A purchasing body for technical colleges and municipal survey offices needs a folding four-rotor drone frame. It buys by tender and supplies many sites. The frame comes bare, with landing gear and a place for the battery. Users fit their own motors, electronics and a small camera that looks ahead from the nose.

Crews carry the drone in a case and open it beside the road. They fold and open the arms by hand, without tools or loose parts, and the arms must stay put in both positions. The frame works outdoors in damp and dust, without lubrication. Each site does its own repairs with hex keys and small spanners.

The maker builds light camera and model-aircraft equipment. It can afford only small moulding tools, and keeps no carbon-fibre stock.

| Target or limit | Value |
|---|---|
| Yearly volume | 3,000 frames |
| Between opposite rotor axes | 680 mm |
| Propellers | 15 inch, tips at least 80 mm apart |
| Frame mass, with landing gear | at most 750 g |
| Bare frame folded, with landing gear | within 500 × 250 × 230 mm |
| Full load from each motor | 12 N thrust, 0.3 N m torque |
| Pull at the motor to release an arm | at most 15 N |
| Battery | 160 × 55 × 45 mm, up to 1.2 kg |
| Clear height under the battery's carrier | at least 100 mm |
| Landing | 2.7 kg take-off mass at 3 g |
| Motor fit | M3 holes on 16, 19 and 25 mm circles; foot up to 36 mm |
| Motor leads | three of 3 mm, with 5 mm plugs |
| Circuit boards | M3 holes on 30.5 and 45 mm squares |

# The design

The case and the rotor spacing pull against each other: 680 mm between opposite rotors has to go into 500 × 250 × 230 mm with the landing gear on. I settle the fold first.

**Where the arms go**

With a small hub in the middle, pivots 40 mm from the centre leave about 300 mm to each rotor. Folded fore and aft in pairs, the arms span 2 × (28 + 300) = 656 mm, which is too long. So I move the pivots out to the corners of a long body and shorten each arm to 205 mm from pivot to rotor.

Folding the arms downward fails too. An arm ends 225.5 mm from its pivot, and the pivot is 188 mm above the floor, so the tip would reach 37 mm below the skids. The frame would then need about 239 mm of height. The arms therefore fold flat, in one plane, along a narrow waist.

The front pivots are at (±70, −139) and the rear ones at (±48, 160), with the nose toward −y. Open, the front arms point 29° ahead of square and the rear arms 21.5° behind it. That gives the 680 mm diagonal. The closest rotors are 473.6 mm apart, so 381 mm propellers clear each other by 92 mm.

Parked arms overlap by 152 mm along the body, so they can't share a line. Half a tube is 8 mm and half a motor clamp 13.5 mm; the pivots differ by 22 mm across, which leaves 0.5 mm. The rear motor plates also pass the waist with 0.5 mm. The rear arms fold first and the front ones lie outside them.

**Two plates and a bay**

Thrust puts 12 × 205 = 2.46 N m on each pivot. At the latch 1.95 N m of it is left, and a single 1.5 mm plate with a 32 mm wide horn has a section modulus of only 12 mm³ there: 163 MPa. Carbon-epoxy would bear that, but at about 50 GPa it would bend by some 10° over 40 mm of horn. I use two plates, 21 mm apart, with the arm between them. The arm then pushes up at its latch with 12 × 205 / 42.5 = 58 N and down at its pivot with 46 N.

Nine hexagon standoffs, four pivot pins and two nose braces hold the plates apart. Two upright side plates, 220 mm long, close the waist into a box that resists twist. Their tabs fit the slots with 0.02 mm of end play, and they stand 0.04 mm proud of the standoffs at each edge, so the screws nip them.

The shop keeps no carbon fibre, so the tubes are phenolic laminate, which is a little lighter. In the plates and the tray it would be too weak; the check shows why. These are carbon-epoxy, ordered ready routed, with plies in four directions because the horns stand askew. Carbon speeds corrosion in damp, so the aluminium against it is anodised and the screws through it are stainless.

**An arm that carries its own wires**

The tube is 16 mm outside with a 14 mm bore. A 3 mm screw crosses it at the root and leaves 5.5 mm on either side, so 5 mm plugs pass one at a time. A 12 mm tube with the same wall would leave 3.5 mm. Bending at the latch is 1,950 N mm / 166 mm³ = 12 MPa, so the leads set the diameter and not the load.

A moulded root block takes the tube in a glued seat. Its two lugs turn dry on a 5.94 mm anodised pin in 6 mm reamed holes. The lugs stand 20.7 mm high in the 21 mm bay, so tightening the plates can't lock the fold. The leads come out between the lugs, 14.4 mm apart, on the side to which the arm folds.

A cross pin would lock the arm against any knock, but it is a loose part and needs a hole where the tube bends most. I use a sprung clip: the tube snaps through a 14.4 mm throat, 0.8 mm a side. I estimate that it stays seated to about 1 N m and lets go at about 2 N m, or 2 / 0.205 = 10 N at the motor. Rigid prongs beside the jaws fill the gap between tube and plates to 0.05 mm, so lift doesn't pass through the springs. The same clip parks the folded arm, which makes eight per frame. It is acetal because nylon takes up water and softens, and the release force would drift.

At the outer end, two pairs of clamp halves grip the tube between a motor plate and a lower plate. The halves stay 0.5 mm apart, so the four M2.5 screws really squeeze. Pegs in jig-drilled holes set the motor face level. Between tube and motor plate there are 3.5 mm for the motor screws' heads; the screws are turned with a ball-end key from the open sides. The motor face stands 1 mm above the top plate, so a parked motor's foot passes over the waist.

**Battery and landing gear**

The battery goes in from the side onto a tray hung on four 50 mm posts. Screw heads under the body leave 48 mm of height. Below the tray's own screws there are 123 mm to the floor.

Upright legs under the 66 mm waist would tip the frame at about 13°, reckoned from the battery's centre, 148 mm up. Splayed 23° to skids 170 mm apart, it tips at about 30°. The splay costs a moment: with the landing load shared evenly, 20 N a leg × 70.5 mm = 1.4 N m. On a 40 mm strip of the bottom plate (15 mm³) that is 94 MPa, and 376 MPa if one leg lands first and takes all 80 N: too close to carbon-epoxy's 400 MPa. So two moulded halves clamp a left and a right leg between them, and back to back they form an I-beam 17 mm high. At about 596 mm³ it sees 2.4 and 9.5 MPa. Slit tees pinch the lower ends of the legs and carry the 10 mm skids, with foam sleeves and soft caps.

**Making 3,000 a year**

Clips come to 24,000 a year and clamp halves to 48,000, so these, the root blocks, leg sockets, tees and caps are moulded. Each has one form used in every position, left and right, so it needs only one small tool, though clips, root blocks, leg sockets and tees need slides in theirs. The structural fittings are glass-filled nylon. The plates come to 3,000 to 12,000 of a kind, so they are routed without dies; inside corners are 0.8 mm or more. Pins are turned and braces sawn from bar. Standoffs, screws, nuts and sleeves are bought.

Assembly starts on the bottom plate: pillars, clips, leg sockets and tray posts while their screws can be reached, then the side plates. Each arm is built aside, lowered onto its pin part folded and swung into its clip. The top plate closes the body, then come tray and landing gear.

**Check against the brief**

- Rotor diagonal: met, 680 mm. Tip gap: met, 92 mm against at least 80 mm.
- Mass: 684 g by estimate as drawn. Carbon-epoxy takes 24 g of it: 122 cm³ of sheet, each 0.2 g heavier than in phenolic laminate. That leaves 66 g for a second lock on each arm and for stronger skids; to be confirmed by weighing with both.
- Folded size: met, 452 × 227 × 204 mm with gear. The 0.5 mm gaps beside the parked arms are thin: 0.08 mm of play at a clip, 37 to 43 mm from the pivot, grows to about 0.4 mm at the motor. They are to be tested.
- Thrust: met by estimate. I estimate 115 MPa in the top plate at 12 N on one motor, against 400 MPa or more for carbon-epoxy: a margin of about 3.5. Phenolic laminate, at about 50 MPa, would fail even in hover: 2.7 kg takes 6.6 N a motor, or about 63 MPa. Carbon-epoxy conducts, so nylon spacers and screws for the boards are packed with each frame, and users have to sleeve the leads where they can rub on a plate.
- Motor torque: 0.3 N m against about 1 N m at the latch; to be tested.
- Release pull: about 10 N; to be tested.
- Battery: the size is met, with only 4 to 5 mm of fore-and-aft trim between the posts. Its 12 N, spread evenly, puts about 25 MPa in the tray. At 3 g that becomes about 75 MPa: too much for phenolic laminate's 50 MPa, but under a fifth of carbon-epoxy's 400 MPa. The tray therefore bears the landing load by estimate; before release the tray has to be tested with a soft pack.
- Clear height: met, 123 mm where 100 mm is asked.
- Landing: the I-beam is lightly stressed. A leg sees about 7 MPa at its socket, or 28 MPa if it takes all 80 N, against phenolic laminate's 50 MPa. The skids miss in that case: reckoned as a beam resting on its tees, a skid sees about 59 MPa when one sleeve takes the 80 N, so it needs a stronger tube before release. The bottom plate around the sockets is to be tested. With the weight midway between the rotors, the front pair of legs takes about 47 N and not an even 40 N.
- Motor fit: met; the slots take M3 circles of 16 to 28 mm, and the clamp screws' heads leave a 36.6 mm circle for the foot. Leads: met, 5.5 mm for 5 mm plugs. Boards: met, both squares are drilled. The camera has a slotted shelf at the nose.
- Tool-free folding without loose parts: met. Arms that stay put when open: missed, because a hard knock frees them. When folded, the same clips hold them to about 1 N m, or 5 N at the motor; whether that withstands the jolts of carrying is to be tested. Dry running in damp and dust: to be tested. The landing gear's pinch screws, their nuts and the set screws are blackened steel, which rusts outdoors; they must become stainless.
- Repair with hand tools: met, but slow. Changing an arm means lifting the top plate, with 31 screws, and tube and root block are glued together.
- Volume: 3,000 a year suits the moulds and routing chosen.

One weakness I can't accept: nothing backs up the latch, so a hard knock folds an arm. That spares the tube, but in flight it would lose the aircraft, perhaps onto someone below. Before release each open arm needs a second, captive lock, worked by hand, that holds it even if the jaws let go; its form, its room beside the parked arms and its strength are to be worked out, and it costs some mass and perhaps a tube in a crash. The model doesn't have these second locks yet.

design.py (build123d, millimetres) builds the pieces and their assembly, and ends with product, the parts list, where each made piece names the folder of its shop programs. Its other words: bodies: what moves as one, the first standing still; joins: how the copies of a body hold; joints: a tree, each at 0 in the pose drawn; holds_by: the pair that keeps a setting, or hand, or load; stops: copies that meet at the end of a range; followers: pushed along until they touch; order: each copy with the way it comes from, and how far; show: about six seconds of the product at work; limbs: a latch, tab or flap that bends as part of its piece; carries: the load of its use; yearly: how many are made in a year; spec: the ratings, loads, sizes and flows of such a product; tools: tool points with their payload. Part 1 of 2:

FILE: design.py
"""Folding carbon quadcopter frame, H type, with skid landing gear and battery tray."""

import math

from build123d import *


# ---------------------------------------------------------------- body
SHEET = 1.5
BAY = 21
TOP_Z = 200                             # upper face of the top plate
ARM_Z = TOP_Z - SHEET - BAY / 2
BAY_TOP, BAY_FLOOR = ARM_Z + BAY / 2, ARM_Z - BAY / 2
BELLY_Z = BAY_FLOOR - SHEET
ROUTED_R = 0.8                          # inside corners left by the burr
M3_CLEAR, M25_CLEAR = 3.2, 2.7
WAIST = 33                              # half width

# Outlines and windows are given for the +X half, from the nose to the tail.
NOSE_Y = -156
FRONT_HORN = [(56, NOSE_Y), (96, -181), (113.5, -154), (78, -129.5), (78, -98)]
REAR_HORN = [(WAIST, 97), (56, 110), (56, 154), (93, 171), (80, 200)]
TOP_FLANK = [(32, -98), (32, -91), (30, -89), (30, -59), (WAIST, -56)]
TOP_TAIL, BOTTOM_TAIL = (30, 172), (35, 175)
SHELF = [(11, -183), (16, -178), (19.5, NOSE_Y)]

FRONT_HORN_SLOT = ((84, -148), 23, 7, -33)          # centre, length, width, angle
REAR_HORN_SLOT = ((63, 170), 23, 9, 24)
FRONT_LOBE_WINDOW = ((69.5, -114.5), 10, 15, 0)
REAR_LOBE_WINDOW = ((47.5, 132.5), 8, 17, 0)
TAIL_WINDOW = ((30, 149), 12, 12, 0)

NOSE_WINDOW = [(0, -149), (44.5, -149), (0, -115)]
VEE_SLOT, VEE_R = [(0, -106), (21, -87.5), (19.3, -85.6), (0, -102.6)], 1.2
SHOULDER_WINDOW = [(48.5, -133), (48.5, -112), (35, -112)]
BAY_WINDOW_Y, BAY_WINDOW = 2, (32, 51)
BAY_GUSSET = [(3.5, 32), (17.5, 32), (3.5, 63)]     # about the middle of the bay window
CHEVRON = [(3, 103), (3, 95), (15.5, 68.5), (20.5, 71), (7, 103)]
CHEVRON_PITCH, CHEVRONS = 27, 3
MAST_Y, MAST_PATTERN, MAST_HOLE = -77, (24, 20), 2.5
AERIAL_Y = 168

SHELF_SLOT_W, SHELF_SLOT_PITCH = 3, 10
SHELF_SLOT, SHELF_MID_SLOT = (-155.5, 27), (-151, 32)       # centre y, length
SHELF_CROSS_SLOT = (-176.5, 12, 2)
NOSE_SLOT, NOSE_HOLE = (-105, 10), (5, -96)                 # in line with the shelf's slots: centre y, length; x, y
CHIN_WINDOW = [(21, -149.5), (47.5, -149.5), (37, -141), (21, -141)]
KEEL_WINDOW = [(35, -112), (35, -124), (46, -134), (54, -134), (54, -112)]
LEAD_HOLE, LEAD_HOLE_X, LEAD_HOLE_YS = 10, 21, (0, 39)
STRAP_SLOT_W, STRAP_SLOTS = 6, [((9, 1), 38), ((12, -68), 24)]
FLOOR_WINDOW_Y, FLOOR_WINDOW = 44, (24, 36, 6)
BOARD_PATTERNS = (30.5, 45)             # flight controller and power board squares

# ---------------------------------------------------------------- side plates, spacers, tray
SIDE_X = 30                             # outer face
SIDE_FROM, SIDE_TO = -110, 110          # ends
TAB_YS, TAB_L = (-97, 2, 102), 8
# The tabs are a push fit lengthwise and the spacers' screws nip each edge, so that the waist twists as a closed box.
TAB_END_PLAY, TAB_SIDE_PLAY, SIDE_NIP = 0.02, 0.1, 0.04
TAB_RELIEF = 2.8                        # across a slot's ends, so that they bear flat on the tab
RELIEF_D = 2                            # corner reliefs at the tabs' roots
GILL_W, GILL_H, GILL_LEAN, GILL_PITCH = 3.5, 12, 35, 8
GILL_ROWS = [(-87, 4), (-31, 8), (64, 4)]           # first y, count
SIDE_SLITS, SIDE_SLIT_H = [(-47, 18), (43.5, 22)], 2
HEAD_NOTCH = (7, 2)                     # over the head of a tray post's upper screw

SPACER_FLATS, SPACER_THREAD = 5, 8      # M3 hexagon standoffs
M3, M3_CORE, M3_PITCH = 3, 2.5, 0.5
EDGE_BREAK, THREAD_MOUTH = 0.3, 3.3
PILLAR_DRILLED = SPACER_THREAD + 4 * M3_PITCH
SPACER_PAIRS = [(57, -141), (25.5, -50), (25.5, 51), (58, 180.5)]
LONE_SPACER = (41, -104)
BRACE_AT, BRACE_T, BRACE_W = (28, -124), 6, 16
BRACE_SCREW_IN, BRACE_EYE, BRACE_EYE_AT = 3, 5, 5.5     # the eye is measured from the screws' axis
DOWEL_D, DOWEL_L, DOWEL_AT = 2, 6, 10   # keeps a brace from turning
DOWEL_SEAT_D, DOWEL_SEAT_L, DOWEL_OUT = 1.98, 5.5, 1.4
PEG_D, PEG_H, PEG_HOLE, PEG_SUNK = 2, 0.8, 2.1, 1           # moulded locating pegs and their holes

# The battery goes in from the side, between the posts: 160 x 55 x 45 as a rule, 163 x 75 x 47 (1.2 kg) at most.
TRAY_DROP = 50
TRAY_Z = BELLY_Z - TRAY_DROP - SHEET
POST_X, POST_Y = 29.5, 85
TRAY_EDGE = [(0, 88), (18, 88), (20, 90), (33, 90), (33, 62), (30, 59), (30, 18), (33, 15), (33, 0)]
TRAY_SLOT, TRAY_SLOT_PITCH = (38, 4), 81
TRAY_GUSSET = [(2, 30), (22.5, 7.5), (22.5, 30)]    # about the middle of a truss
TRAY_DIAMOND = (24, 30)

# ---------------------------------------------------------------- arms
# Each rotor axis lies 205 from its pivot, which gives the 680 diagonal. The rear arms fold first, the front ones outside them.
TUBE_D, TUBE_WALL = 16, 1
FRONT_PIVOT, FRONT_SWEEP = (70, -139), -29
REAR_PIVOT, REAR_SWEEP = (48, 160), 21.5
FRONT_FOLD, REAR_FOLD = 90 - FRONT_SWEEP, 90 + REAR_SWEEP
TUBE_START, ARM_TUBE_L = 10.5, 215      # along the arm, from its pivot
HORN_CLIP_AT = {"front": 40, "rear": 41}
PARK_CLIP_AT = {"front": 37, "rear": 43}

# Three 3 mm motor leads with 5 mm plugs leave the tube between the root block's lugs, on the side to which the arm folds.
# Their way past pin and spacer is at least 6 wide and 14 high at every angle.
PIVOT_D, PIVOT_PLAY, TOMMY_D = 6, 0.06, 2           # a key in the pin's cross hole keeps it from turning
ROOT_D, ROOT_BACK, ROOT_END = 20, 8.5, 25           # the collar round the tube
LUG_W, LUG_TO, LUG_GAP, ROOT_H = 11, 13, 14.4, BAY - 0.3
BELL_R = 1.2                            # rounds the edge that the leads bend over
SEAT_D = TUBE_D + 0.2
CROSS_AT, CROSS_BOSS_D, CROSS_GRIP, CROSS_HOLE = 20.5, 8.5, 20.4, 3.1
NUT_POCKET, NUT_PLAY = 1.5, 0.15
LEAD_IN = 0.5
DRAFT = 1
CORE_TAPER = math.tan(math.radians(DRAFT))

# Two sprung jaws latch the arm: it stays seated to about 1 N m, and snaps out at about 2 N m (10 N at the motor).
# Beside them two rigid prongs fill the gap between tube and plates, and carry the rotor's lift.
CLIP_T, CLIP_FACE = 14, 3.5             # along the tube, and from the screws to the outer face
PRONG_T, PRONG_PLAY, PRONG_SLIT = 2, 0.05, 1
PRONG_FLARE, PRONG_TIP = 5, 1.2
CLIP_PARTING = CLIP_FACE - PRONG_T
THROAT, JAW_PRELOAD = 14.4, 0.25        # the jaws as moulded, and how far the seated tube springs each
JAW_BACK, JAW_HEEL, JAW_BLEND = (2, 10), 9.3, 0.6   # the top of a jaw's curved back, height and blend of its root
LIP_REACH, LIP_IN, LIP_T, LIP_SLOPE = 8, 8, 0.95, 25        # the lead-in
FOOT_FROM, FOOT_TO = 6.8, 22
CLIP_SCREWS = (9.5, 18.5)               # from the tube's axis
CLIP_PEGS, CLIP_PEG_AT = (10.5, 17.5), -6.5
SCOOP_X, SCOOP_R = 18, 4.5
DIMPLE_R, DIMPLE_W, DIMPLE_WEB, DIMPLE_SPAN = 6.9, 1.6, 3.5, 70
PILOT_D, PILOT_DEPTH = 2.4, 7.2
FOOT_CORE, FOOT_CORE_DEPTH = 3.4, 4     # core-out between the screws
FOOT_POCKET_X, FOOT_POCKET = 15, (11, 2.8, 7.5)     # core-out in each foot's inner face: length, width, depth
JAW_ROOT, JAW_FLEX = (4, 7), 6.2        # where a jaw bends, and by how many degrees

# A motor's foot may be 36 across. Its face stands 1 above the top plate, so that a parked motor passes over the waist.
BOX_L, BOX_W, BOX_H, BOX_BULGE = 50, 27, 23, 29     # the height is between the plates
BOX_SCOOP_R, BOX_SCOOP, BOX_CORNER_R = 13, 2.5, 1.5         # in the plates' ends, between the screws
BOX_AT = TUBE_START + ARM_TUBE_L - BOX_L / 2
CLAMP_T, CLAMP_GAP, CLAMP_HOLE_MOUTH = 6, 0.5, 2.9
CLAMP_PITCH, BOX_SCREW_PITCH = BOX_L - CLAMP_T, 21.5
TUBE_PEG_HOLES = [BOX_AT - TUBE_START + side * CLAMP_PITCH / 2 for side in (1, -1)]    # the clamps' pegs set the motor face level
CLAMP_CORE = (2.4, 3, 2.5, 6.6)         # length, width, depth and offset of the core-outs
HEAD_RELIEF_D, HEAD_RELIEF = 6, 1       # in a clamp's inner face, for the head of a motor screw
MOTOR_OFFSET, MOTOR_HOLE, MOTOR_BULGE_L = 4.5, 10, 25
MOTOR_SLOT_W, MOTOR_SLOT_FROM, MOTOR_SLOT_TO = 3.2, 8, 14   # M3 motor patterns of 16, 19 and 25
MOTOR_SLOT_ANGLES = (0, 45, 135, 180, 225, 315)
KEEL_WAIST, KEEL_WAIST_L = 24.5, 24
KEEL_MID_SLOT, KEEL_SIDE_SLOT, KEEL_SLOT_Y = (31, 5), (23, 4), 7.5

# ---------------------------------------------------------------- landing gear
LEG_YS, SPLAY = (-114, 158), 23
SKID_X, SKID_D, SKID_WALL, SKID_L = 85, 10, 1, 450
SKID_Y = sum(LEG_YS) / 2 + 3
SLEEVE_D, SLEEVE_L, SLEEVE_EDGE, SLEEVE_GRIP = 20, 100, 1, 1
GROOVES, GROOVE_PITCH, GROOVE_W, GROOVE_DEPTH = 5, 16.5, 3, 1.5
SKID_Z = SLEEVE_D / 2
LEG_TOP_X = SKID_X - (BELLY_Z - SKID_Z) * math.tan(math.radians(SPLAY))
LEG_SPAN = (BELLY_Z - SKID_Z) / math.cos(math.radians(SPLAY))
LEG_L, TEE_FLOOR = 167, 7.5
SOCKET_FLOOR = LEG_SPAN - TEE_FLOOR - LEG_L
SOCKET_D, SOCKET_L, SOCKET_WAY = 20, 32, 13
# Two like halves clamp a left and a right leg. Back to back they form an I-beam, which takes the legs' splaying moment off the bottom plate.
YOKE_W, YOKE_H, YOKE_WALL, YOKE_WEB = 16, 17, 3, 4.5        # over both halves
BOSS_D, BOSS_H, BOSS_AT, BOSS_PILOT = 7, 11, (20.5, 12), 9.5
TONGUE_SLOT, TONGUE_PLAY, TONGUE_H = (12, 3), 0.2, 1.3      # locates the halves in the bottom plate
SOCKET_EAR_AT, TEE_SLIT, SLIT_L = 22, 1, 14
EAR_D, EAR_OUT, EAR_T = 8.4, 12, 10
EAR_NUT_SUNK, EAR_HEAD_SUNK, EAR_HEAD_D = 1.8, 1.4, 4.8     # the pinch screws are tightened to 0.25 N m
TEE_L, TEE_D, TEE_H = 40, 13.4, 28
TEE_COLLAR_D, TEE_COLLAR_L, TEE_WAY = 14.4, 4, 9
TEE_RIM_D, TEE_RIM_L = 21, 3
TEE_CHIN, SET_SCREW_RISE = (6, -2), 25  # where the leg's socket runs out into the skid's, and the set screw's angle above the skid
SKID_SEAT_D = SKID_D + 0.2
CAP_L, CAP_WALL, CAP_END, CAP_GRIP, CAP_VENT = 14, 0.8, 1, 0.4, 2
CAP_BEAD, CAP_BEAD_R, CAP_BEAD_AT = 0.15, 0.4, 3    # a gripping ring inside the mouth

# ---------------------------------------------------------------- fasteners
BUTTON_D, BUTTON_H, BUTTON_KEY = 5.7, 1.65, 2
M25, M25_PITCH, M25_HEAD_D, M25_KEY = 2.5, 0.45, 4.5, 2
NUT_FLATS, NUT_HEXAGON, NUT_H = 5, 2, 2.75          # M2.5 lock nut
SHORT_SCREW_L, FLANGE_SCREW_L, BOX_SCREW_L, PINCH_SCREW_L = 8, 10, 30, 10
SHOULDER_D, SHOULDER_L, SHOULDER_THREAD, SHOULDER_HEAD = 3, 20, 4, (5, 2)       # the cross screw is smooth where the leads pass it
M2, M2_CORE, SET_SCREW_L, SET_SCREW_KEY = 2, 1.6, 4, 0.9

BELOW = (Align.CENTER, Align.CENTER, Align.MAX)
ABOVE = (Align.CENTER, Align.CENTER, Align.MIN)
SIDES = (1, -1)


def both_halves(points):
    """A whole outline from its +X half."""
    return points + [(-x, y) for x, y in reversed(points) if x]


def flipped(points, sx=1, sy=1, dy=0):
    return [(sx * x, sy * y + dy) for x, y in points]


def routed(points, radius=ROUTED_R):
    """A polygon with every corner rounded."""
    turn = sum(a[0] * b[1] - a[1] * b[0] for a, b in zip(points, points[1:] + points[:1]))
    with BuildSketch(mode=Mode.PRIVATE) as sketch:
        Polygon(*(points if turn > 0 else points[::-1]), align=None)
        fillet(sketch.vertices(), radius)
    return sketch.sketch


def window_pair(centre, length, width, angle):
    """A rectangular window and its mirror image."""
    with BuildSketch(mode=Mode.PRIVATE) as sketch:
        for side in SIDES if centre[0] else (1,):
            with Locations((side * centre[0], centre[1])):
                RectangleRounded(length, width, ROUTED_R, rotation=side * angle)
    return sketch.sketch


def arm_place(end, side, along=0, folded=False):
    """On an arm's axis: X outward, Y away from the way it folds, Z along its pivot."""
    (x, y), sweep = (FRONT_PIVOT, FRONT_SWEEP) if end == "front" else (REAR_PIVOT, REAR_SWEEP)
    aft = 1 if end == "rear" else -1
    angle = math.radians(-90 * aft if folded else sweep)
    outward = Vector(side * math.cos(angle), math.sin(angle), 0)
    return Plane(Vector(side * x, y, ARM_Z) + outward * along, outward, (0, 0, side * aft)).location


def clip_place(end, side, parking):
    if parking:
        return arm_place(end, side, PARK_CLIP_AT[end], folded=True) * Rot(180, 0, 0)
    return arm_place(end, side, HORN_CLIP_AT[end])


def plan(place):
    return (place.position.X, place.position.Y)


ARMS = [(end, side) for end in ("front", "rear") for side in SIDES]
CLIPS = [clip_place(end, side, parking) for parking in (False, True) for end, side in ARMS]
PIVOTS = [plan(arm_place(*arm)) for arm in ARMS]
SPACERS = [(side * x, y) for x, y in SPACER_PAIRS for side in SIDES] + [LONE_SPACER]
BRACES = [(side * BRACE_AT[0], BRACE_AT[1]) for side in SIDES]
CLIP_HOLES = [plan(clip * Pos(0, y, 0)) for clip in CLIPS for y in CLIP_SCREWS]
CLIP_PEG_HOLES = [plan(clip * Pos(CLIP_PEG_AT, y, 0)) for clip in CLIPS for y in CLIP_PEGS]
DOWELS = [(x, y + DOWEL_AT) for x, y in BRACES]
POSTS = [(sx * POST_X, sy * POST_Y) for sy in SIDES for sx in SIDES]
YOKES = [Pos(0, y, BELLY_Z) for y in LEG_YS]
SOCKET_HALVES = [yoke * Rot(0, 0, turn) for yoke in YOKES for turn in (0, 180)]
BOSSES = [(side * BOSS_AT[0], BOSS_AT[1]) for side in SIDES]
SOCKET_HOLES = [plan(half * Pos(x, y, 0)) for half in SOCKET_HALVES for x, y in BOSSES]
BOX_HOLES = [(sx * CLAMP_PITCH / 2, sy * BOX_SCREW_PITCH / 2) for sx in SIDES for sy in SIDES]
LEG_AXES = [Rot(0, 0, 90 - 90 * side) * Pos(LEG_TOP_X, 0, 0) * Rot(0, -SPLAY, 0) for side in SIDES]     # in a socket: Z up along each leg
SOCKET_EARS = [Plane((side * EAR_OUT, 0, -SOCKET_EAR_AT), (-side, 0, 0), (0, -1, 0)).location for side in SIDES]
TEE_EARS = [Plane((0, side * EAR_OUT, TEE_H - EAR_D / 2), (0, -side, 0), (1, 0, 0)).location for side in SIDES]
SET_SCREW_AXIS = Rot(0, 90 - SET_SCREW_RISE, 0)


def shared_cutouts():
    """What the top and the bottom plate have in common."""
    with BuildSketch(mode=Mode.PRIVATE) as sketch:
        for window in (FRONT_HORN_SLOT, REAR_HORN_SLOT, FRONT_LOBE_WINDOW, REAR_LOBE_WINDOW):
            add(window_pair(*window))
        with Locations(*[(side * (SIDE_X - SHEET / 2), y) for side in SIDES for y in TAB_YS]):
            span = TAB_L + TAB_END_PLAY - 2 * ROUTED_R
            Rectangle(SHEET + TAB_SIDE_PLAY, span)
            with GridLocations(0, span, 1, 2):
                SlotOverall(TAB_RELIEF, 2 * ROUTED_R)
        with Locations(*PIVOTS, *SPACERS, *BRACES, *CLIP_HOLES):
            Circle(M3_CLEAR / 2)
    return sketch.sketch


def make_top_plate():
    with BuildPart() as plate:
        with BuildSketch():
            add(routed(both_halves(FRONT_HORN + TOP_FLANK + REAR_HORN + [TOP_TAIL])))
            add(shared_cutouts(), mode=Mode.SUBTRACT)
            add(routed(both_halves(NOSE_WINDOW[1:])), mode=Mode.SUBTRACT)
            add(routed(both_halves(VEE_SLOT), VEE_R), mode=Mode.SUBTRACT)
            add(window_pair(*TAIL_WINDOW), mode=Mode.SUBTRACT)
            add(window_pair((0, BAY_WINDOW_Y), *BAY_WINDOW, 0), mode=Mode.SUBTRACT)
            for side in SIDES:
                add(routed(flipped(SHOULDER_WINDOW, side)), mode=Mode.SUBTRACT)
                for way in SIDES:
                    add(routed(flipped(BAY_GUSSET, side, way, BAY_WINDOW_Y)), mode=Mode.SUBTRACT)
                for row in range(CHEVRONS):
                    add(routed(flipped(CHEVRON, side, dy=row * CHEVRON_PITCH)), mode=Mode.SUBTRACT)
            across, along = (size / 2 for size in MAST_PATTERN)
            with Locations((0, MAST_Y), (0, AERIAL_Y), *[(s * across, MAST_Y) for s in SIDES], *[(0, MAST_Y + s * along) for s in SIDES]):
                Circle(MAST_HOLE / 2, mode=Mode.SUBTRACT)
        extrude(amount=SHEET)
        with Locations(*CLIP_PEG_HOLES):
            Cylinder(PEG_HOLE / 2, PEG_SUNK, align=ABOVE, mode=Mode.SUBTRACT)
    return plate.part


def make_bottom_plate():
    with BuildPart() as plate:
        with BuildSketch():
            add(routed(both_halves(SHELF + FRONT_HORN + [(WAIST, FRONT_HORN[-1][1])] + REAR_HORN + [BOTTOM_TAIL])))
            add(shared_cutouts(), mode=Mode.SUBTRACT)
            with Locations((0, FLOOR_WINDOW_Y)):
                RectangleRounded(*FLOOR_WINDOW, mode=Mode.SUBTRACT)
            for side in SIDES:
                add(routed(flipped(CHIN_WINDOW, side)), mode=Mode.SUBTRACT)
                add(routed(flipped(KEEL_WINDOW, side)), mode=Mode.SUBTRACT)
                with Locations((side * SHELF_SLOT_PITCH, SHELF_SLOT[0])):
                    SlotOverall(SHELF_SLOT[1], SHELF_SLOT_W, rotation=90, mode=Mode.SUBTRACT)
                with Locations((side * SHELF_SLOT_PITCH, NOSE_SLOT[0])):
                    SlotOverall(NOSE_SLOT[1], SHELF_SLOT_W, rotation=90, mode=Mode.SUBTRACT)
                for (x, y), length in STRAP_SLOTS:
                    with Locations((side * x, y)):
                        SlotOverall(length, STRAP_SLOT_W, rotation=90, mode=Mode.SUBTRACT)
                with Locations(*[(side * LEAD_HOLE_X, y) for y in LEAD_HOLE_YS]):
                    Circle(LEAD_HOLE / 2, mode=Mode.SUBTRACT)
            with Locations((0, SHELF_MID_SLOT[0])):
                SlotOverall(SHELF_MID_SLOT[1], SHELF_SLOT_W, rotation=90, mode=Mode.SUBTRACT)
            with Locations((0, SHELF_CROSS_SLOT[0])):
                SlotOverall(*SHELF_CROSS_SLOT[1:], mode=Mode.SUBTRACT)
            for pitch in BOARD_PATTERNS:
                with Locations((0, BAY_WINDOW_Y)), GridLocations(pitch, pitch, 2, 2):
                    Circle(M3_CLEAR / 2, mode=Mode.SUBTRACT)
            with Locations(*map(plan, YOKES)):
                SlotOverall(*TONGUE_SLOT, rotation=90, mode=Mode.SUBTRACT)
            with Locations(*POSTS, *SOCKET_HOLES, *[(side * NOSE_HOLE[0], NOSE_HOLE[1]) for side in SIDES]):
                Circle(M3_CLEAR / 2, mode=Mode.SUBTRACT)
            with Locations(*CLIP_PEG_HOLES, *DOWELS):
                Circle(PEG_HOLE / 2, mode=Mode.SUBTRACT)
        extrude(amount=SHEET)
    return plate.part


def make_side_plate():
    """X runs along the body, Y up."""
    lean = GILL_H / 2 * math.tan(math.radians(GILL_LEAN))
    gill = [(lean - GILL_W / 2, -GILL_H / 2), (lean + GILL_W / 2, -GILL_H / 2), (GILL_W / 2 - lean, GILL_H / 2), (-GILL_W / 2 - lean, GILL_H / 2)]
    with BuildPart() as plate:
        with BuildSketch() as outline:
            with Locations(*[(y, 0) for y in TAB_YS]):
                Rectangle(TAB_L, BAY + 2 * SHEET)
            chamfer(outline.vertices(), EDGE_BREAK)
            with Locations(((SIDE_FROM + SIDE_TO) / 2, 0)):
                Rectangle(SIDE_TO - SIDE_FROM, BAY + 2 * SIDE_NIP)
            with Locations(*[(y, 0) for y in TAB_YS]):
                with GridLocations(TAB_L + RELIEF_D, BAY + 2 * SIDE_NIP, 2, 2):
                    Circle(RELIEF_D / 2, mode=Mode.SUBTRACT)
            with Locations(*[(side * POST_Y, -BAY / 2) for side in SIDES]):
                RectangleRounded(HEAD_NOTCH[0], 2 * HEAD_NOTCH[1], RELIEF_D / 2, mode=Mode.SUBTRACT)
            for first, count in GILL_ROWS:
                for k in range(count):
                    add(routed([(x + first + k * GILL_PITCH, y) for x, y in gill]), mode=Mode.SUBTRACT)
            for y, length in SIDE_SLITS:
                with Locations((y, 0)):
                    SlotOverall(length, SIDE_SLIT_H, mode=Mode.SUBTRACT)
        extrude(amount=SHEET)
    return plate.part


def make_tray():
    half = flipped(TRAY_EDGE[1:-1], sy=-1) + TRAY_EDGE[-2:0:-1]
    wide, long = (size / 2 for size in TRAY_DIAMOND)
    with BuildPart() as tray:
        with BuildSketch():
            add(routed(both_halves(half)))
            with GridLocations(0, TRAY_SLOT_PITCH, 1, 3):
                RectangleRounded(*TRAY_SLOT, ROUTED_R, mode=Mode.SUBTRACT)
            for truss in (TRAY_SLOT_PITCH / 2, -TRAY_SLOT_PITCH / 2):
                add(routed(flipped([(0, -long), (wide, 0), (0, long), (-wide, 0)], dy=truss)), mode=Mode.SUBTRACT)
                for sx in SIDES:
                    for sy in SIDES:
                        add(routed(flipped(TRAY_GUSSET, sx, sy, truss)), mode=Mode.SUBTRACT)
            with Locations(*POSTS):
                Circle(M3_CLEAR / 2, mode=Mode.SUBTRACT)
        extrude(amount=SHEET)
    return tray.part


def box_outline(middle, length, width):
    """A motor box plate with scooped ends, whose long sides step out or in to this width."""
    step, a, b = abs(width - BOX_W) / 2, middle - length / 2, middle + length / 2
    edge = [(-BOX_L / 2, BOX_W / 2), (a - step, BOX_W / 2), (a, width / 2), (b, width / 2), (b + step, BOX_W / 2), (BOX_L / 2, BOX_W / 2)]
    with BuildSketch(mode=Mode.PRIVATE) as outline:
        Polygon(*flipped(edge, sy=-1), *edge[::-1], align=None)
        with GridLocations(BOX_L + 2 * (BOX_SCOOP_R - BOX_SCOOP), 0, 2, 1):
            Circle(BOX_SCOOP_R, mode=Mode.SUBTRACT)
        fillet([v for v in outline.vertices() if abs(v.Y) > BOX_SCOOP], BOX_CORNER_R)
    return outline.sketch


def make_motor_plate():
    with BuildPart() as plate:
        with BuildSketch():
            add(box_outline(MOTOR_OFFSET, MOTOR_BULGE_L, BOX_BULGE))
            with Locations((MOTOR_OFFSET, 0)):
                Circle(MOTOR_HOLE / 2, mode=Mode.SUBTRACT)
                for angle in MOTOR_SLOT_ANGLES:
                    with PolarLocations((MOTOR_SLOT_FROM + MOTOR_SLOT_TO) / 2, 1, angle):
                        SlotCenterToCenter(MOTOR_SLOT_TO - MOTOR_SLOT_FROM, MOTOR_SLOT_W, mode=Mode.SUBTRACT)
            with Locations(*BOX_HOLES):
                Circle(M25_CLEAR / 2, mode=Mode.SUBTRACT)
        extrude(amount=SHEET)
    return plate.part


def make_lower_plate():
    with BuildPart() as plate:
        with BuildSketch():
            add(box_outline(0, KEEL_WAIST_L, KEEL_WAIST))
            SlotOverall(*KEEL_MID_SLOT, mode=Mode.SUBTRACT)
            with GridLocations(0, 2 * KEEL_SLOT_Y, 1, 2):
                SlotOverall(*KEEL_SIDE_SLOT, mode=Mode.SUBTRACT)
            with Locations(*BOX_HOLES):
                Circle(M25_CLEAR / 2, mode=Mode.SUBTRACT)
        extrude(amount=SHEET)
    return plate.part


def tube(diameter, wall, length):
    with BuildPart() as piece:
        with BuildSketch():
            Circle(diameter / 2)
            Circle(diameter / 2 - wall, mode=Mode.SUBTRACT)
        extrude(amount=length)
    return piece.part


def make_arm_tube():
    with BuildPart() as arm:
        add(tube(TUBE_D, TUBE_WALL, ARM_TUBE_L))
        with Locations((0, 0, CROSS_AT - TUBE_START)):
            Cylinder(CROSS_HOLE / 2, 2 * TUBE_D, rotation=(90, 0, 0), mode=Mode.SUBTRACT)
        with Locations(*[(0, 0, z) for z in TUBE_PEG_HOLES]):
            Cylinder(PEG_HOLE / 2, 2 * TUBE_D, rotation=(0, 90, 0), mode=Mode.SUBTRACT)
    return arm.part


def make_leg():
    return tube(TUBE_D, TUBE_WALL, LEG_L)


def make_skid():
    return tube(SKID_D, SKID_WALL, SKID_L)


def tapped_ends(length):
    """An M3 thread in each end of a pillar."""
    drilled = PILLAR_DRILLED if length > BAY else length / 2
    with BuildPart(mode=Mode.PRIVATE) as holes:
        with Locations(Plane.XY, Plane((0, 0, length), z_dir=(0, 0, -1))):
            Cylinder(M3 / 2, SPACER_THREAD, align=ABOVE)
            Cylinder(M3_CORE / 2, drilled, align=ABOVE)
            Cone(THREAD_MOUTH / 2, 0, THREAD_MOUTH / 2, align=ABOVE)
    return holes.part


def standoff(length):
    with BuildPart() as piece:
        with BuildSketch():
            RegularPolygon(SPACER_FLATS / 2, 6, major_radius=False, rotation=30)
        extrude(amount=length)
        add(tapped_ends(length), mode=Mode.SUBTRACT)
    return piece.part


def make_spacer():
    return standoff(BAY)


def make_tray_post():
    return standoff(TRAY_DROP)


def make_pivot_pin():
    with BuildPart() as pin:
        Cylinder((PIVOT_D - PIVOT_PLAY) / 2, BAY, align=ABOVE)
        chamfer(pin.edges().filter_by(GeomType.CIRCLE), EDGE_BREAK)
        add(tapped_ends(BAY), mode=Mode.SUBTRACT)
        with Locations((0, 0, BAY / 2)):
            Cylinder(TOMMY_D / 2, PIVOT_D, rotation=(90, 0, 0), mode=Mode.SUBTRACT)
    return pin.part


def make_nose_brace():
    """An aluminium post with a cross hole; it stiffens the fork."""
    with BuildPart() as brace:
        with BuildSketch():
            with Locations((0, BRACE_W / 2 - BRACE_SCREW_IN)):
                Rectangle(BRACE_T, BRACE_W)
        extrude(amount=BAY)
        Cylinder(M3_CORE / 2, BAY, align=ABOVE, mode=Mode.SUBTRACT)
        with Locations((0, 0, SPACER_THREAD / 2), (0, 0, BAY - SPACER_THREAD / 2)):
            Cylinder(M3 / 2, SPACER_THREAD, mode=Mode.SUBTRACT)
        with Locations((0, BRACE_EYE_AT, BAY / 2)):
            Cylinder(BRACE_EYE / 2, BRACE_T, rotation=(0, 90, 0), mode=Mode.SUBTRACT)
        with Locations((0, DOWEL_AT, 0)):
            Cylinder(DOWEL_SEAT_D / 2, DOWEL_SEAT_L, align=ABOVE, mode=Mode.SUBTRACT)
    return brace.part


def root_seat():
    """The room for the tube in a root block, down to its shoulder."""
    seat = SEAT_D / 2
    with BuildPart(mode=Mode.PRIVATE) as bore:
        with BuildSketch():
            Polygon((TUBE_START, 0), (ROOT_END, 0), (ROOT_END, seat + LEAD_IN), (ROOT_END - LEAD_IN, seat), (TUBE_START, seat), align=None)
        revolve(axis=Axis.X)
    return bore.part


def lead_way():
    """The room between a root block's lugs, and the bell mouth that joins it to the tube's bore."""
    way = TUBE_D / 2 - TUBE_WALL
    gap = [(ROOT_BACK, LUG_GAP / 2), (-LUG_W, LUG_GAP / 2 + (ROOT_BACK + LUG_W) * CORE_TAPER / 2)]
    with BuildPart(mode=Mode.PRIVATE) as room:
        with BuildSketch():
            with BuildLine():
                Polyline((ROOT_BACK, way + BELL_R), (ROOT_BACK, 0), (TUBE_START, 0), (TUBE_START, way), (ROOT_BACK + BELL_R, way))
                RadiusArc((ROOT_BACK + BELL_R, way), (ROOT_BACK, way + BELL_R), BELL_R)
            make_face()
        revolve(axis=Axis.X)
        Box(2 * ROOT_END, ROOT_D, LUG_GAP, mode=Mode.INTERSECT)
        with BuildSketch(Plane.XZ):
            Polygon(*gap, *flipped(gap[::-1], sy=-1), align=None)
        extrude(amount=ROOT_D / 2 + 1, both=True)
    return room.part


def make_root_block(reamed=True):
    """X runs out along the arm from the pivot: a collar round the tube, and two lugs on the pin that bear on the plates."""
    with BuildPart() as block:
        with BuildSketch(Plane.YZ.offset(ROOT_BACK)):
            Circle(ROOT_D / 2)
        extrude(amount=ROOT_END - ROOT_BACK)
        with BuildSketch():
            Circle(LUG_W / 2)
            Rectangle(LUG_TO, LUG_W, align=(Align.MIN, Align.CENTER))
        extrude(amount=ROOT_H / 2, both=True)
        for turn, height in ((90, CROSS_GRIP / 2 + NUT_POCKET), (-90, CROSS_GRIP / 2)):
            with Locations(Pos(CROSS_AT, 0, 0) * Rot(turn, 0, 0)):
                Cone(CROSS_BOSS_D / 2, CROSS_BOSS_D / 2 - height * CORE_TAPER, height, align=ABOVE)
        with BuildSketch(Plane.XZ.offset(CROSS_GRIP / 2)):
            with Locations((CROSS_AT, 0)):
                RegularPolygon((NUT_FLATS + NUT_PLAY) / 2, 6, major_radius=False)
        extrude(amount=NUT_POCKET, mode=Mode.SUBTRACT)
        add(root_seat(), mode=Mode.SUBTRACT)
        add(lead_way(), mode=Mode.SUBTRACT)
        with Locations((CROSS_AT, 0, 0)):
            Cylinder(CROSS_HOLE / 2, 2 * ROOT_D, rotation=(90, 0, 0), mode=Mode.SUBTRACT)
        if reamed:
            Cylinder(PIVOT_D / 2, ROOT_H, mode=Mode.SUBTRACT)
            with Locations(*[Rot(turn, 0, 0) * Pos(0, 0, -ROOT_H / 2) for turn in (0, 180)]):
                Cone(PIVOT_D / 2 + EDGE_BREAK, PIVOT_D / 2, EDGE_BREAK, align=ABOVE, mode=Mode.SUBTRACT)
    return block.part


def peg():
    """A locating peg that stands on z = 0, with its lead-in."""
    with BuildPart(mode=Mode.PRIVATE) as stud:
        Cylinder(PEG_D / 2, 2 * PEG_H)
        chamfer(stud.edges().sort_by(Axis.Z)[-1], EDGE_BREAK)
    return stud.part


def foot_holes():
    """In a clip's foot at z = BAY / 2: two pilot holes with their lead-ins, and the core-out between them."""
    with BuildPart(mode=Mode.PRIVATE) as holes:
        with Locations(*[(x, 0, BAY / 2) for x in CLIP_SCREWS]):
            Cylinder(PILOT_D / 2, PILOT_DEPTH, align=BELOW)
            Cone(PILOT_D / 2, M3 / 2, EDGE_BREAK, align=BELOW)
        with Locations((sum(CLIP_SCREWS) / 2, 0, BAY / 2)):
            Cylinder(FOOT_CORE / 2, FOOT_CORE_DEPTH, align=BELOW)
    return holes.part


def jaw_slit():
    """Parts the jaw on +Y from its prong."""
    with BuildPart(mode=Mode.PRIVATE) as slit:
        with Locations((FOOT_FROM, 0, CLIP_PARTING)):
            Box(FOOT_FROM + LIP_REACH, BAY, PRONG_SLIT, align=(Align.MAX, Align.MIN, Align.MAX))
    return slit.part


def clip_hollows(seat):
    """The half round that the tube rests in, and the scoop in a clip's back."""
    with BuildSketch(mode=Mode.PRIVATE) as hollows:
        Circle(seat)
        split(bisect_by=Plane.YZ)
        with Locations((FOOT_TO, 0)):
            SlotCenterToCenter(2 * (FOOT_TO - SCOOP_X), 2 * SCOOP_R)
    return hollows.sketch


def clip_jaws():
    """The body of a clip, standing on its parting; the jaws taper like leaf springs."""
    inner = TUBE_D / 2
    throat = (-math.sqrt((inner - JAW_PRELOAD) ** 2 - (THROAT / 2) ** 2), THROAT / 2)
    ramp = throat[0] - (LIP_IN - THROAT / 2) / math.tan(math.radians(LIP_SLOPE))
    neck, root = (ramp, LIP_IN + LIP_T), (FOOT_FROM, JAW_HEEL)
    with BuildPart(mode=Mode.PRIVATE) as jaws:
        with BuildSketch() as profile:
            with Locations(((FOOT_FROM + FOOT_TO) / 2, 0)):
                Rectangle(FOOT_TO - FOOT_FROM, BAY)
            with BuildLine():
                Polyline(root, (FOOT_FROM, 0), (0, 0), (0, inner))
                TangentArc((0, inner), throat, tangent=(-1, 0))
                Polyline(throat, (ramp, LIP_IN), (-LIP_REACH, LIP_IN), (-LIP_REACH, neck[1]), neck)
                ThreePointArc(neck, JAW_BACK, root)
            make_face()
            mirror(about=Plane.XZ)
            add(clip_hollows(inner), mode=Mode.SUBTRACT)
            fillet([v for v in profile.vertices() if math.isclose(abs(v.Y), JAW_HEEL)], JAW_BLEND)
        extrude(amount=CLIP_T - PRONG_T, taper=DRAFT / 2)
    return jaws.part


def make_arm_clip():
    """The tube lies along Z, toward its motor, and snaps in from -X; the plates bear on feet and prongs."""
    high, fork = BAY / 2, TUBE_D / 2 + PRONG_PLAY
    prong = [(FOOT_TO, high), (-LIP_REACH, high), (-LIP_REACH, high - PRONG_TIP), (PRONG_FLARE - LIP_REACH, fork), (0, fork)]
    with BuildPart() as clip:
        with Locations(Pos(0, 0, CLIP_PARTING) * Rot(180, 0, 0)):
            add(clip_jaws())
        with BuildSketch(Plane.XY.offset(CLIP_PARTING)):
            Polygon(*prong, *flipped(prong[::-1], sy=-1), align=None)
            add(clip_hollows(fork), mode=Mode.SUBTRACT)
        extrude(amount=PRONG_T)
        add([jaw_slit(), mirror(jaw_slit(), Plane.XZ, mode=Mode.PRIVATE)], mode=Mode.SUBTRACT)
        for side, face in zip(SIDES, (CLIP_FACE, CLIP_T - CLIP_FACE)):
            with BuildSketch(Plane.XY.offset(side * face)):
                with BuildLine(mode=Mode.PRIVATE):
                    path = CenterArc((SCOOP_X, 0), DIMPLE_R, 180 - DIMPLE_SPAN / 2, DIMPLE_SPAN)
                SlotArc(path, DIMPLE_W)
            extrude(amount=-side * (face - DIMPLE_WEB / 2), taper=DRAFT / 2, mode=Mode.SUBTRACT)
        with BuildSketch(Plane.XY.offset(CLIP_FACE - CLIP_T)):
            with Locations((FOOT_POCKET_X, 0)), GridLocations(0, high + SCOOP_R, 1, 2):
                SlotOverall(*FOOT_POCKET[:2])
        extrude(amount=FOOT_POCKET[2], taper=DRAFT / 2, mode=Mode.SUBTRACT)
        for side in SIDES:
            add(Rot(-90 * side, 0, 0) * foot_holes(), mode=Mode.SUBTRACT)
            with Locations(*[Pos(x, side * high, CLIP_PEG_AT) * Rot(-90 * side, 0, 0) for x in CLIP_PEGS]):
                add(peg())
    return clip.part


def clamp_block():
    with BuildPart(mode=Mode.PRIVATE) as block:
        with BuildSketch(Plane.XY.offset(CLAMP_GAP / 2)):
            RectangleRounded(CLAMP_T, BOX_W, ROUTED_R)
        extrude(amount=(BOX_H - CLAMP_GAP) / 2, taper=DRAFT / 2)
    return block.part


def make_clamp_half():
    """The tube lies along X, the motor toward -X; the plate bears on the top."""
    length, width, depth, offset = CLAMP_CORE
    with BuildPart() as half:
        add(clamp_block())
        Cylinder(TUBE_D / 2, CLAMP_T, rotation=(0, 90, 0), mode=Mode.SUBTRACT)
        with Locations(Pos(0, 0, TUBE_D / 2) * Rot(180, 0, 0)):
            add(peg())
        with GridLocations(0, BOX_SCREW_PITCH, 1, 2):
            Cone(CLAMP_HOLE_MOUTH / 2, M25_CLEAR / 2, BOX_H / 2, align=ABOVE, mode=Mode.SUBTRACT)
        with BuildSketch(Plane.XY.offset(BOX_H / 2)):
            with GridLocations(0, 2 * offset, 1, 2):
                RectangleRounded(width, length, LEAD_IN)
        extrude(amount=-depth, mode=Mode.SUBTRACT)
        with Locations((HEAD_RELIEF - (CLAMP_T + HEAD_RELIEF_D) / 2, 0, BOX_H / 2)):
            Cone(HEAD_RELIEF_D / 2 - BOX_H / 2 * CORE_TAPER, HEAD_RELIEF_D / 2, BOX_H / 2, align=BELOW, mode=Mode.SUBTRACT)
    return half.part


def pinch_ear(place):
    """A lug for an M2.5 screw along the Z of place; the leg lies toward +X."""
    with BuildPart(mode=Mode.PRIVATE) as ear:
        with BuildSketch():
            Circle(EAR_D / 2)
            Rectangle(EAR_D, EAR_D, align=(Align.MIN, Align.CENTER))
        extrude(amount=EAR_T / 2, taper=DRAFT)
        mirror(about=Plane.XY)
    return place * ear.part


def pinch_hole(place):
    """The screw's hole, with the nut's pocket below and the head's above."""
    with BuildPart(mode=Mode.PRIVATE) as hole:
        Cylinder(M25_CLEAR / 2, EAR_T)
        with BuildSketch(Plane.XY.offset(EAR_NUT_SUNK - EAR_T / 2)):
            RegularPolygon((NUT_FLATS + NUT_PLAY) / 2, 6, major_radius=False, rotation=30)
        extrude(amount=-EAR_T / 2)
        with Locations((0, 0, EAR_T / 2 - EAR_HEAD_SUNK)):
            Cylinder(EAR_HEAD_D / 2, EAR_T / 2, align=ABOVE)
    return place * hole.part


def socket_bore():
    """The room for a leg in its socket, up to its shoulder and on through the top; Z runs up along the leg."""
    seat, way, mouth = TUBE_D / 2, SOCKET_WAY / 2, -SOCKET_L
    with BuildPart(mode=Mode.PRIVATE) as bore:
        with BuildSketch(Plane.XZ):
            Polygon((0, mouth), (seat + LEAD_IN, mouth), (seat, mouth + LEAD_IN), (seat, -SOCKET_FLOOR), (way, -SOCKET_FLOOR), (way, way), (0, way), align=None)
        revolve(axis=Axis.Z)
    return bore.part


def boss_holes():
    """The pilot holes in the top of a socket, with their lead-ins."""
    with BuildPart(mode=Mode.PRIVATE) as holes:
        with Locations(*BOSSES):
            Cylinder(PILOT_D / 2, BOSS_PILOT, align=BELOW)
            Cone(PILOT_D / 2, M3 / 2, EDGE_BREAK, align=BELOW)
    return holes.part


def make_leg_socket():
    """Two saddles joined by a channel."""
    lean, inner = math.tan(math.radians(SPLAY)), Plane.ZX.offset(CLAMP_GAP / 2)
    with BuildPart() as half:
        with Locations(*[axis * Pos(0, 0, -SOCKET_L) for axis in LEG_AXES]):
            Cylinder(SOCKET_D / 2, SOCKET_L + SOCKET_D / 2, align=ABOVE)
        with BuildSketch(Plane.XZ):
            Polygon(*both_halves([(LEG_TOP_X + (YOKE_H - YOKE_WALL) * lean, YOKE_WALL / 2 - YOKE_H), (LEG_TOP_X, 0)]), align=None)
        extrude(amount=-YOKE_WEB / 2)
        with BuildSketch(Plane.XZ):
            Rectangle(2 * LEG_TOP_X, 2 * YOKE_WALL)
            with Locations((0, YOKE_WALL / 2 - YOKE_H)):
                Rectangle(2 * (LEG_TOP_X + (YOKE_H - YOKE_WALL) * lean), YOKE_WALL)
        extrude(amount=-YOKE_W / 2, taper=DRAFT)
        with BuildSketch(Plane.XZ), GridLocations(2 * BOSS_AT[0], 0, 2, 1):
            RectangleRounded(BOSS_D, 2 * BOSS_H, ROUTED_R)
        extrude(amount=-BOSS_AT[1] - BOSS_D / 2, taper=DRAFT)
        split(bisect_by=Plane.XY, keep=Keep.BOTTOM)
        with BuildSketch():
            SlotOverall(*(size - TONGUE_PLAY for size in TONGUE_SLOT), rotation=90)
        extrude(amount=TONGUE_H)
        chamfer(half.edges().group_by(Axis.Z)[-1], EDGE_BREAK)
        for axis in LEG_AXES:
            for ear in SOCKET_EARS:
                add(pinch_ear(axis * ear))
                add(pinch_hole(axis * ear), mode=Mode.SUBTRACT)
            add(axis * socket_bore(), mode=Mode.SUBTRACT)
        add(boss_holes(), mode=Mode.SUBTRACT)
        split(bisect_by=inner)
    return half.part


def tee_bore():
    """The room for the leg in a tee, with the two slits."""
    seat, way = SEAT_D / 2, TEE_WAY / 2
    with BuildPart(mode=Mode.PRIVATE) as bore:
        with BuildSketch(Plane.XZ):
            Polygon((0, SKID_D / 4), (way - (TEE_FLOOR - SKID_D / 4) * CORE_TAPER, SKID_D / 4), (way, TEE_FLOOR), (seat, TEE_FLOOR),
                    (seat, TEE_H - LEAD_IN), (seat + LEAD_IN, TEE_H), (0, TEE_H), align=None)
        revolve(axis=Axis.Z)
        with Locations((0, 0, TEE_H)):
            Box(TEE_SLIT, TEE_L, SLIT_L, align=BELOW)
    return bore.part


def skid_bore():
    seat, end = SKID_SEAT_D / 2, TEE_L / 2
    with BuildPart(mode=Mode.PRIVATE) as bore:
        with BuildSketch():
            Polygon((0, -end), (seat + LEAD_IN, -end), (seat, LEAD_IN - end), (seat, end - LEAD_IN), (seat + LEAD_IN, end), (0, end), align=None)
        revolve(axis=Axis.Y)
    return bore.part


def make_tee(tapped=True):
    """The skid runs along Y, the leg rises along Z."""
    with BuildPart() as tee:
        Cylinder(TEE_D / 2, TEE_L, rotation=(90, 0, 0))
        with GridLocations(0, TEE_L - TEE_COLLAR_L, 1, 2):
            Cylinder(TEE_COLLAR_D / 2, TEE_COLLAR_L, rotation=(90, 0, 0))
        with BuildSketch(Plane.XZ):
            Polygon((0, TEE_CHIN[1]), TEE_CHIN, (SOCKET_D / 2, TEE_FLOOR), (SOCKET_D / 2, TEE_H), (0, TEE_H), align=None)
        revolve(axis=Axis.Z)
        with Locations((0, 0, TEE_H)):
            Cylinder(TEE_RIM_D / 2, TEE_RIM_L, align=BELOW)
        for place in TEE_EARS:
            add(pinch_ear(place))
            add(pinch_hole(place), mode=Mode.SUBTRACT)
        add(tee_bore(), mode=Mode.SUBTRACT)
        add(skid_bore(), mode=Mode.SUBTRACT)
        if tapped:
            with Locations(SET_SCREW_AXIS):
                Cylinder(M2 / 2, SOCKET_D, align=ABOVE, mode=Mode.SUBTRACT)
    return tee.part


def make_sleeve():
    with BuildPart() as sleeve:
        add(tube(SLEEVE_D, (SLEEVE_D - SKID_D + SLEEVE_GRIP) / 2, SLEEVE_L))
        chamfer(sleeve.edges().filter_by(GeomType.CIRCLE).group_by(SortBy.RADIUS)[-1], SLEEVE_EDGE)
        with BuildSketch(Plane.XZ):
            with Locations((SLEEVE_D / 2, SLEEVE_L / 2)), GridLocations(0, GROOVE_PITCH, 1, GROOVES):
                Rectangle(2 * GROOVE_DEPTH, GROOVE_W)
        revolve(axis=Axis.Z, mode=Mode.SUBTRACT)
    return sleeve.part


def make_skid_cap():
    """The skid's end rests at z = 0."""
    bore = (SKID_D - CAP_GRIP) / 2
    with BuildPart() as cap:
        with Locations((0, 0, CAP_END)):
            Cylinder(bore + CAP_WALL, CAP_L, align=BELOW)
        fillet(cap.edges().sort_by(Axis.Z)[-1], CAP_END)
        Cylinder(bore, CAP_L, align=BELOW, mode=Mode.SUBTRACT)
        Cylinder(CAP_VENT / 2, CAP_END, align=ABOVE, mode=Mode.SUBTRACT)
        with BuildSketch(Plane.XZ):
            with Locations((bore - CAP_BEAD + CAP_BEAD_R, CAP_END - CAP_L + CAP_BEAD_AT)):
                Circle(CAP_BEAD_R)
        revolve(axis=Axis.Z)
    return cap.part


def make_button_screw(length):
    rim, crown = BUTTON_H / 6, BUTTON_KEY * 0.7
    with BuildPart() as screw:
        with BuildSketch(Plane.XZ):
            with BuildLine():
                Polyline((crown, BUTTON_H), (0, BUTTON_H), (0, -length), (M3 / 2 - EDGE_BREAK, -length), (M3 / 2, EDGE_BREAK - length), (M3 / 2, 0), (BUTTON_D / 2, 0), (BUTTON_D / 2, rim))
                RadiusArc((BUTTON_D / 2, rim), (crown, BUTTON_H), -M3)
            make_face()
        revolve(axis=Axis.Z)
        with BuildSketch(Plane.XY.offset(BUTTON_H)):
            RegularPolygon(BUTTON_KEY / 2, 6, major_radius=False)
        extrude(amount=-BUTTON_KEY / 2, mode=Mode.SUBTRACT)
    return screw.part


def make_cap_screw(length):
    with BuildPart() as screw:
        Cylinder(M25_HEAD_D / 2, M25, align=ABOVE)
        Cylinder(M25 / 2, length, align=BELOW)
        ends = screw.edges().filter_by(GeomType.CIRCLE).sort_by(Axis.Z)
        chamfer([ends[0], ends[-1]], EDGE_BREAK)
        with BuildSketch(Plane.XY.offset(M25)):
            RegularPolygon(M25_KEY / 2, 6, major_radius=False)
        extrude(amount=-M25 / 2, mode=Mode.SUBTRACT)
    return screw.part


def make_cross_screw():
    across, high = SHOULDER_HEAD
    with BuildPart() as screw:
        Cylinder(across / 2, high, align=ABOVE)
        Cylinder(SHOULDER_D / 2, SHOULDER_L, align=BELOW)
        Cylinder(M25 / 2, SHOULDER_L + SHOULDER_THREAD, align=BELOW)
        ends = screw.edges().filter_by(GeomType.CIRCLE).sort_by(Axis.Z)
        chamfer([ends[0], ends[-1]], EDGE_BREAK)
        with BuildSketch(Plane.XY.offset(high)):
            RegularPolygon(M25_KEY / 2, 6, major_radius=False)
        extrude(amount=-M25 / 2, mode=Mode.SUBTRACT)
    return screw.part


def make_brace_dowel():
    with BuildPart() as dowel:
        Cylinder(DOWEL_D / 2, DOWEL_L, align=ABOVE)
        chamfer(dowel.edges().filter_by(GeomType.CIRCLE), DOWEL_D / 10)
    return dowel.part


def make_set_screw():
    with BuildPart() as screw:
        Cylinder(M2 / 2, SET_SCREW_L, align=BELOW)
        chamfer(screw.edges().sort_by(Axis.Z)[0], EDGE_BREAK)
        with BuildSketch():
            RegularPolygon(SET_SCREW_KEY / 2, 6, major_radius=False)
        extrude(amount=-SET_SCREW_KEY, mode=Mode.SUBTRACT)
    return screw.part


def make_lock_nut():
    with BuildPart() as nut:
        with BuildSketch():
            RegularPolygon(NUT_FLATS / 2, 6, major_radius=False)
        extrude(amount=NUT_HEXAGON)
        Cylinder(NUT_FLATS / 2 - NUT_PLAY, NUT_H, align=ABOVE)
        fillet(nut.edges().sort_by(Axis.Z)[-1], LEAD_IN)
        Cylinder(M25 / 2, NUT_H, align=ABOVE, mode=Mode.SUBTRACT)
    return nut.part

# ---------------------------------------------------------------- places
FLIP = Rot(180, 0, 0)
ROOTS = [arm_place(*arm) for arm in ARMS]
OUTWARD = [root.x_axis.direction for root in ROOTS]
BOXES = [Plane(root.position + way * BOX_AT, way, (0, 0, 1)).location for root, way in zip(ROOTS, OUTWARD)]
CROSS_SCREWS = [root * Pos(CROSS_AT, 0, 0) * Rot(-90, 0, 0) for root in ROOTS]
SOCKETS = [yoke * axis for axis in LEG_AXES for yoke in YOKES]
TEES = [socket * Pos(0, 0, -LEG_SPAN) for socket in SOCKETS]
PINCHES = [socket * ear for socket in SOCKETS for ear in SOCKET_EARS] + [tee * ear for tee in TEES for ear in TEE_EARS]
CLAMPS = [Rot(flip, 0, 0) * Rot(0, 0, turn) * Pos(CLAMP_PITCH / 2, 0, 0) for flip in (0, 180) for turn in (0, 180)]
ALONG_SKID = Rot(-90, 0, 0)
SLEEVE_YS = (LEG_YS[0] + TEE_L / 2, LEG_YS[1] - TEE_L / 2 - SLEEVE_L)
PILLARS = SPACERS + PIVOTS + BRACES

if __name__ == "__main__":
    side_plate, spacer, pivot_pin, tray_post = make_side_plate(), make_spacer(), make_pivot_pin(), make_tray_post()
    clip, root_block, arm_tube, clamp_half = make_arm_clip(), make_root_block(), make_arm_tube(), make_clamp_half()
    motor_plate, lower_plate, brace = make_motor_plate(), make_lower_plate(), make_nose_brace()
    socket, leg, tee, skid, sleeve, cap = make_leg_socket(), make_leg(), make_tee(), make_skid(), make_sleeve(), make_skid_cap()
    short_screw, flange_screw, cross_screw = make_button_screw(SHORT_SCREW_L), make_button_screw(FLANGE_SCREW_L), make_cross_screw()
    box_screw, pinch_screw, set_screw = make_cap_screw(BOX_SCREW_L), make_cap_screw(PINCH_SCREW_L), make_set_screw()
    nut, dowel = make_lock_nut(), make_brace_dowel()

    assembly = Compound(children=[
        Pos(0, 0, BELLY_Z) * make_bottom_plate(),  # Bottom plate-1
        Pos(0, 0, BAY_TOP) * make_top_plate(),  # Top plate-1
        *[Pos(x, 0, ARM_Z) * Plane.YZ.location * side_plate for x in (SIDE_X - SHEET, -SIDE_X)],  # Side plate
        *[Pos(x, y, BAY_FLOOR) * spacer for x, y in SPACERS],  # Spacer
        *[Pos(x, y, BAY_FLOOR) * pivot_pin for x, y in PIVOTS],  # Pivot pin
        *[Pos(x, y, BAY_FLOOR) * brace for x, y in BRACES],  # Nose brace
        *[Pos(x, y, BAY_FLOOR - DOWEL_OUT) * dowel for x, y in DOWELS],  # Brace dowel
        *[place * Plane.YZ.location * clip for place in CLIPS],  # Arm clip
        *[Pos(x, y, BELLY_Z) * FLIP * short_screw for x, y in PILLARS],  # Body screw
        *[Pos(x, y, TOP_Z) * short_screw for x, y in PILLARS],  # Body screw
        *[Pos(x, y, BELLY_Z) * FLIP * short_screw for x, y in CLIP_HOLES],  # Clip screw
        *[Pos(x, y, TOP_Z) * short_screw for x, y in CLIP_HOLES],  # Clip screw
        Pos(0, 0, TRAY_Z) * make_tray(),  # Tray-1
        *[Pos(x, y, TRAY_Z + SHEET) * tray_post for x, y in POSTS],  # Tray post
        *[Pos(x, y, BAY_FLOOR) * short_screw for x, y in POSTS],  # Post screw
        *[Pos(x, y, TRAY_Z) * FLIP * short_screw for x, y in POSTS],  # Tray screw
        *[root * root_block for root in ROOTS],  # Root block
        *[root * Pos(TUBE_START, 0, 0) * Rot(0, 90, 0) * arm_tube for root in ROOTS],  # Arm tube
        *[place * Pos(0, 0, CROSS_GRIP / 2) * cross_screw for place in CROSS_SCREWS],  # Cross screw
        *[place * Pos(0, 0, -CROSS_GRIP / 2) * FLIP * nut for place in CROSS_SCREWS],  # Cross nut
        *[box * Pos(0, 0, BOX_H / 2) * motor_plate for box in BOXES],  # Motor plate
        *[box * Pos(0, 0, -BOX_H / 2 - SHEET) * lower_plate for box in BOXES],  # Lower plate
        *[box * place * clamp_half for box in BOXES for place in CLAMPS],  # Clamp half
        *[box * Pos(x, y, BOX_H / 2 + SHEET) * box_screw for box in BOXES for x, y in BOX_HOLES],  # Box screw
        *[box * Pos(x, y, -BOX_H / 2 - SHEET) * FLIP * nut for box in BOXES for x, y in BOX_HOLES],  # Box nut
        *[place * socket for place in SOCKET_HALVES],  # Leg socket
        *[Pos(x, y, BAY_FLOOR) * flange_screw for x, y in SOCKET_HOLES],  # Flange screw
        *[place * Pos(0, 0, TEE_FLOOR) * leg for place in TEES],  # Leg
        *[place * tee for place in TEES],  # Tee
        *[place * Pos(0, 0, EAR_T / 2 - EAR_HEAD_SUNK) * pinch_screw for place in PINCHES],  # Pinch screw
        *[place * Pos(0, 0, EAR_NUT_SUNK - EAR_T / 2) * Rot(180, 0, 30) * nut for place in PINCHES],  # Pinch nut
        *[place * SET_SCREW_AXIS * Pos(0, 0, SKID_D / 2 + SET_SCREW_L) * set_screw for place in TEES],  # Set screw
        *[Pos(side * SKID_X, SKID_Y - SKID_L / 2, SKID_Z) * ALONG_SKID * skid for side in SIDES],  # Skid
        *[Pos(side * SKID_X, y, SKID_Z) * ALONG_SKID * sleeve for side in SIDES for y in SLEEVE_YS],  # Sleeve
        *[Pos(side * SKID_X, SKID_Y + way * SKID_L / 2, SKID_Z) * Rot(-90 * way, 0, 0) * cap for side in SIDES for way in SIDES],  # Skid cap
    ])


# ---------------------------------------------------------------- product
def copies(name, first, count=1):
    return [f"{name}-{k}" for k in range(first, first + count)]


def xyz(vector):
    return [round(v, 4) for v in vector]


def put(names, way, travel):
    return {"put": names, "from": xyz(way), "travel": travel}


UP, DOWN = Vector(0, 0, 1), Vector(0, 0, -1)
ARM_NAMES = [f"{end} {'left' if side > 0 else 'right'}" for end, side in ARMS]      # as seen in flight, nose toward -Y
FOLDS = [FRONT_FOLD if end == "front" else REAR_FOLD for end, side in ARMS]
JAWS = [(n, side, f"clip {n} jaw {'A' if side > 0 else 'B'}") for n in range(1, len(CLIPS) + 1) for side in SIDES]


def arm_body(k):
    singles = [f"{name}-{k + 1}" for name in ("Root block", "Arm tube", "Cross screw", "Cross nut", "Motor plate", "Lower plate")]
    return singles + [c for name in ("Clamp half", "Box screw", "Box nut") for c in copies(name, 4 * k + 1, 4)]


def arm_steps(k):
    """An arm is built aside; the clamps' pegs drop into the tube's holes."""
    n, out, across = k + 1, OUTWARD[k], ROOTS[k].y_axis.direction
    return [
        {"put": [f"Root block-{n}"]},
        put([f"Arm tube-{n}"], out, 25),
        put([f"Cross nut-{n}"], -across, 10),
        put([f"Cross screw-{n}"], across, 30),
        put(copies("Clamp half", 4 * k + 3, 2), DOWN, 15),
        put(copies("Clamp half", 4 * k + 1, 2), UP, 15),
        put([f"Lower plate-{n}"], DOWN, 10),
        put([f"Motor plate-{n}"], UP, 10),
        put(copies("Box screw", 4 * k + 1, 4), UP, 35),
        put(copies("Box nut", 4 * k + 1, 4), DOWN, 10),
    ]


def hang_arm(k):
    """An arm is lowered onto its pin part folded, and swung into its horn clip."""
    swing = {"at": xyz(ROOTS[k].position), "axis": xyz(-ROOTS[k].z_axis.direction), "angle": FOLDS[k] / 3}
    return [{"group": ARM_NAMES[k], "steps": arm_steps(k)}, {**put([f"@{ARM_NAMES[k]}"], UP, 30), "turn": swing}]


def pillar_steps():
    """Each pillar is held by its flats or its cross hole while its lower screw is driven."""
    pillars = copies("Spacer", 1, len(SPACERS)) + copies("Pivot pin", 1, len(PIVOTS)) + [f"@brace {n}" for n in (1, 2)]
    braces = [{"group": f"brace {n}", "steps": [{"put": [f"Nose brace-{n}"]}, put([f"Brace dowel-{n}"], DOWN, 8)]} for n in (1, 2)]
    return braces + [step for n, name in enumerate(pillars, 1) for step in (put([name], UP, 10), put([f"Body screw-{n}"], DOWN, 12))]


def pinch_steps(n):
    axis = PINCHES[n - 1].z_axis.direction
    return [put([f"Pinch nut-{n}"], -axis, 6), put([f"Pinch screw-{n}"], axis, 14)]


def gear_steps(k):
    """A skid with its sleeves, tees, caps and legs."""
    fore, aft, along = 2 * k + 1, 2 * k + 2, Vector(0, 1, 0)
    tee = TEES[2 * k]
    return [
        {"put": [f"Skid-{k + 1}"]},
        put([f"Sleeve-{fore}"], -along, SKID_L / 2), put([f"Sleeve-{aft}"], along, SKID_L / 2),
        put([f"Tee-{fore}"], -along, SKID_L / 3), put([f"Tee-{aft}"], along, SKID_L / 3),
        put(copies("Set screw", fore, 2), (tee * SET_SCREW_AXIS).z_axis.direction, 8),
        put([f"Skid cap-{fore}"], along, 20), put([f"Skid cap-{aft}"], -along, 20),
        put(copies("Leg", fore, 2), tee.z_axis.direction, TEE_H),
        *[step for n in range(9 + 4 * k, 13 + 4 * k) for step in pinch_steps(n)],
    ]


def bought_standoff(length, grams):
    ends = ((0, SPACER_THREAD), (length, length - SPACER_THREAD))
    return {"bought": f"hexagon standoff M3 x {length}, {SPACER_FLATS} across flats, female both ends", **ANODISED, "grams": grams,
            "threads": [{"male": False, "d": M3, "pitch": M3_PITCH, "from": [0, 0, a], "to": [0, 0, b]} for a, b in ends]}


def bought_former(length, grams):
    return {"bought": f"thread-forming button head socket screw 3 x {length}", "material": "stainless steel 304", "finish": BRIGHT, "grams": grams,
            "threads": [{"male": True, "d": M3, "pitch": -M3_PITCH, "from": [0, 0, 0], "to": [0, 0, -length]}]}


CARBON = {"material": "carbon fibre epoxy", "finish": "#2b2c2c plastic"}         # plies in four directions, 400 MPa or more in bending
PHENOLIC = {"material": "phenolic laminate", "finish": "#2b2c2c plastic"}
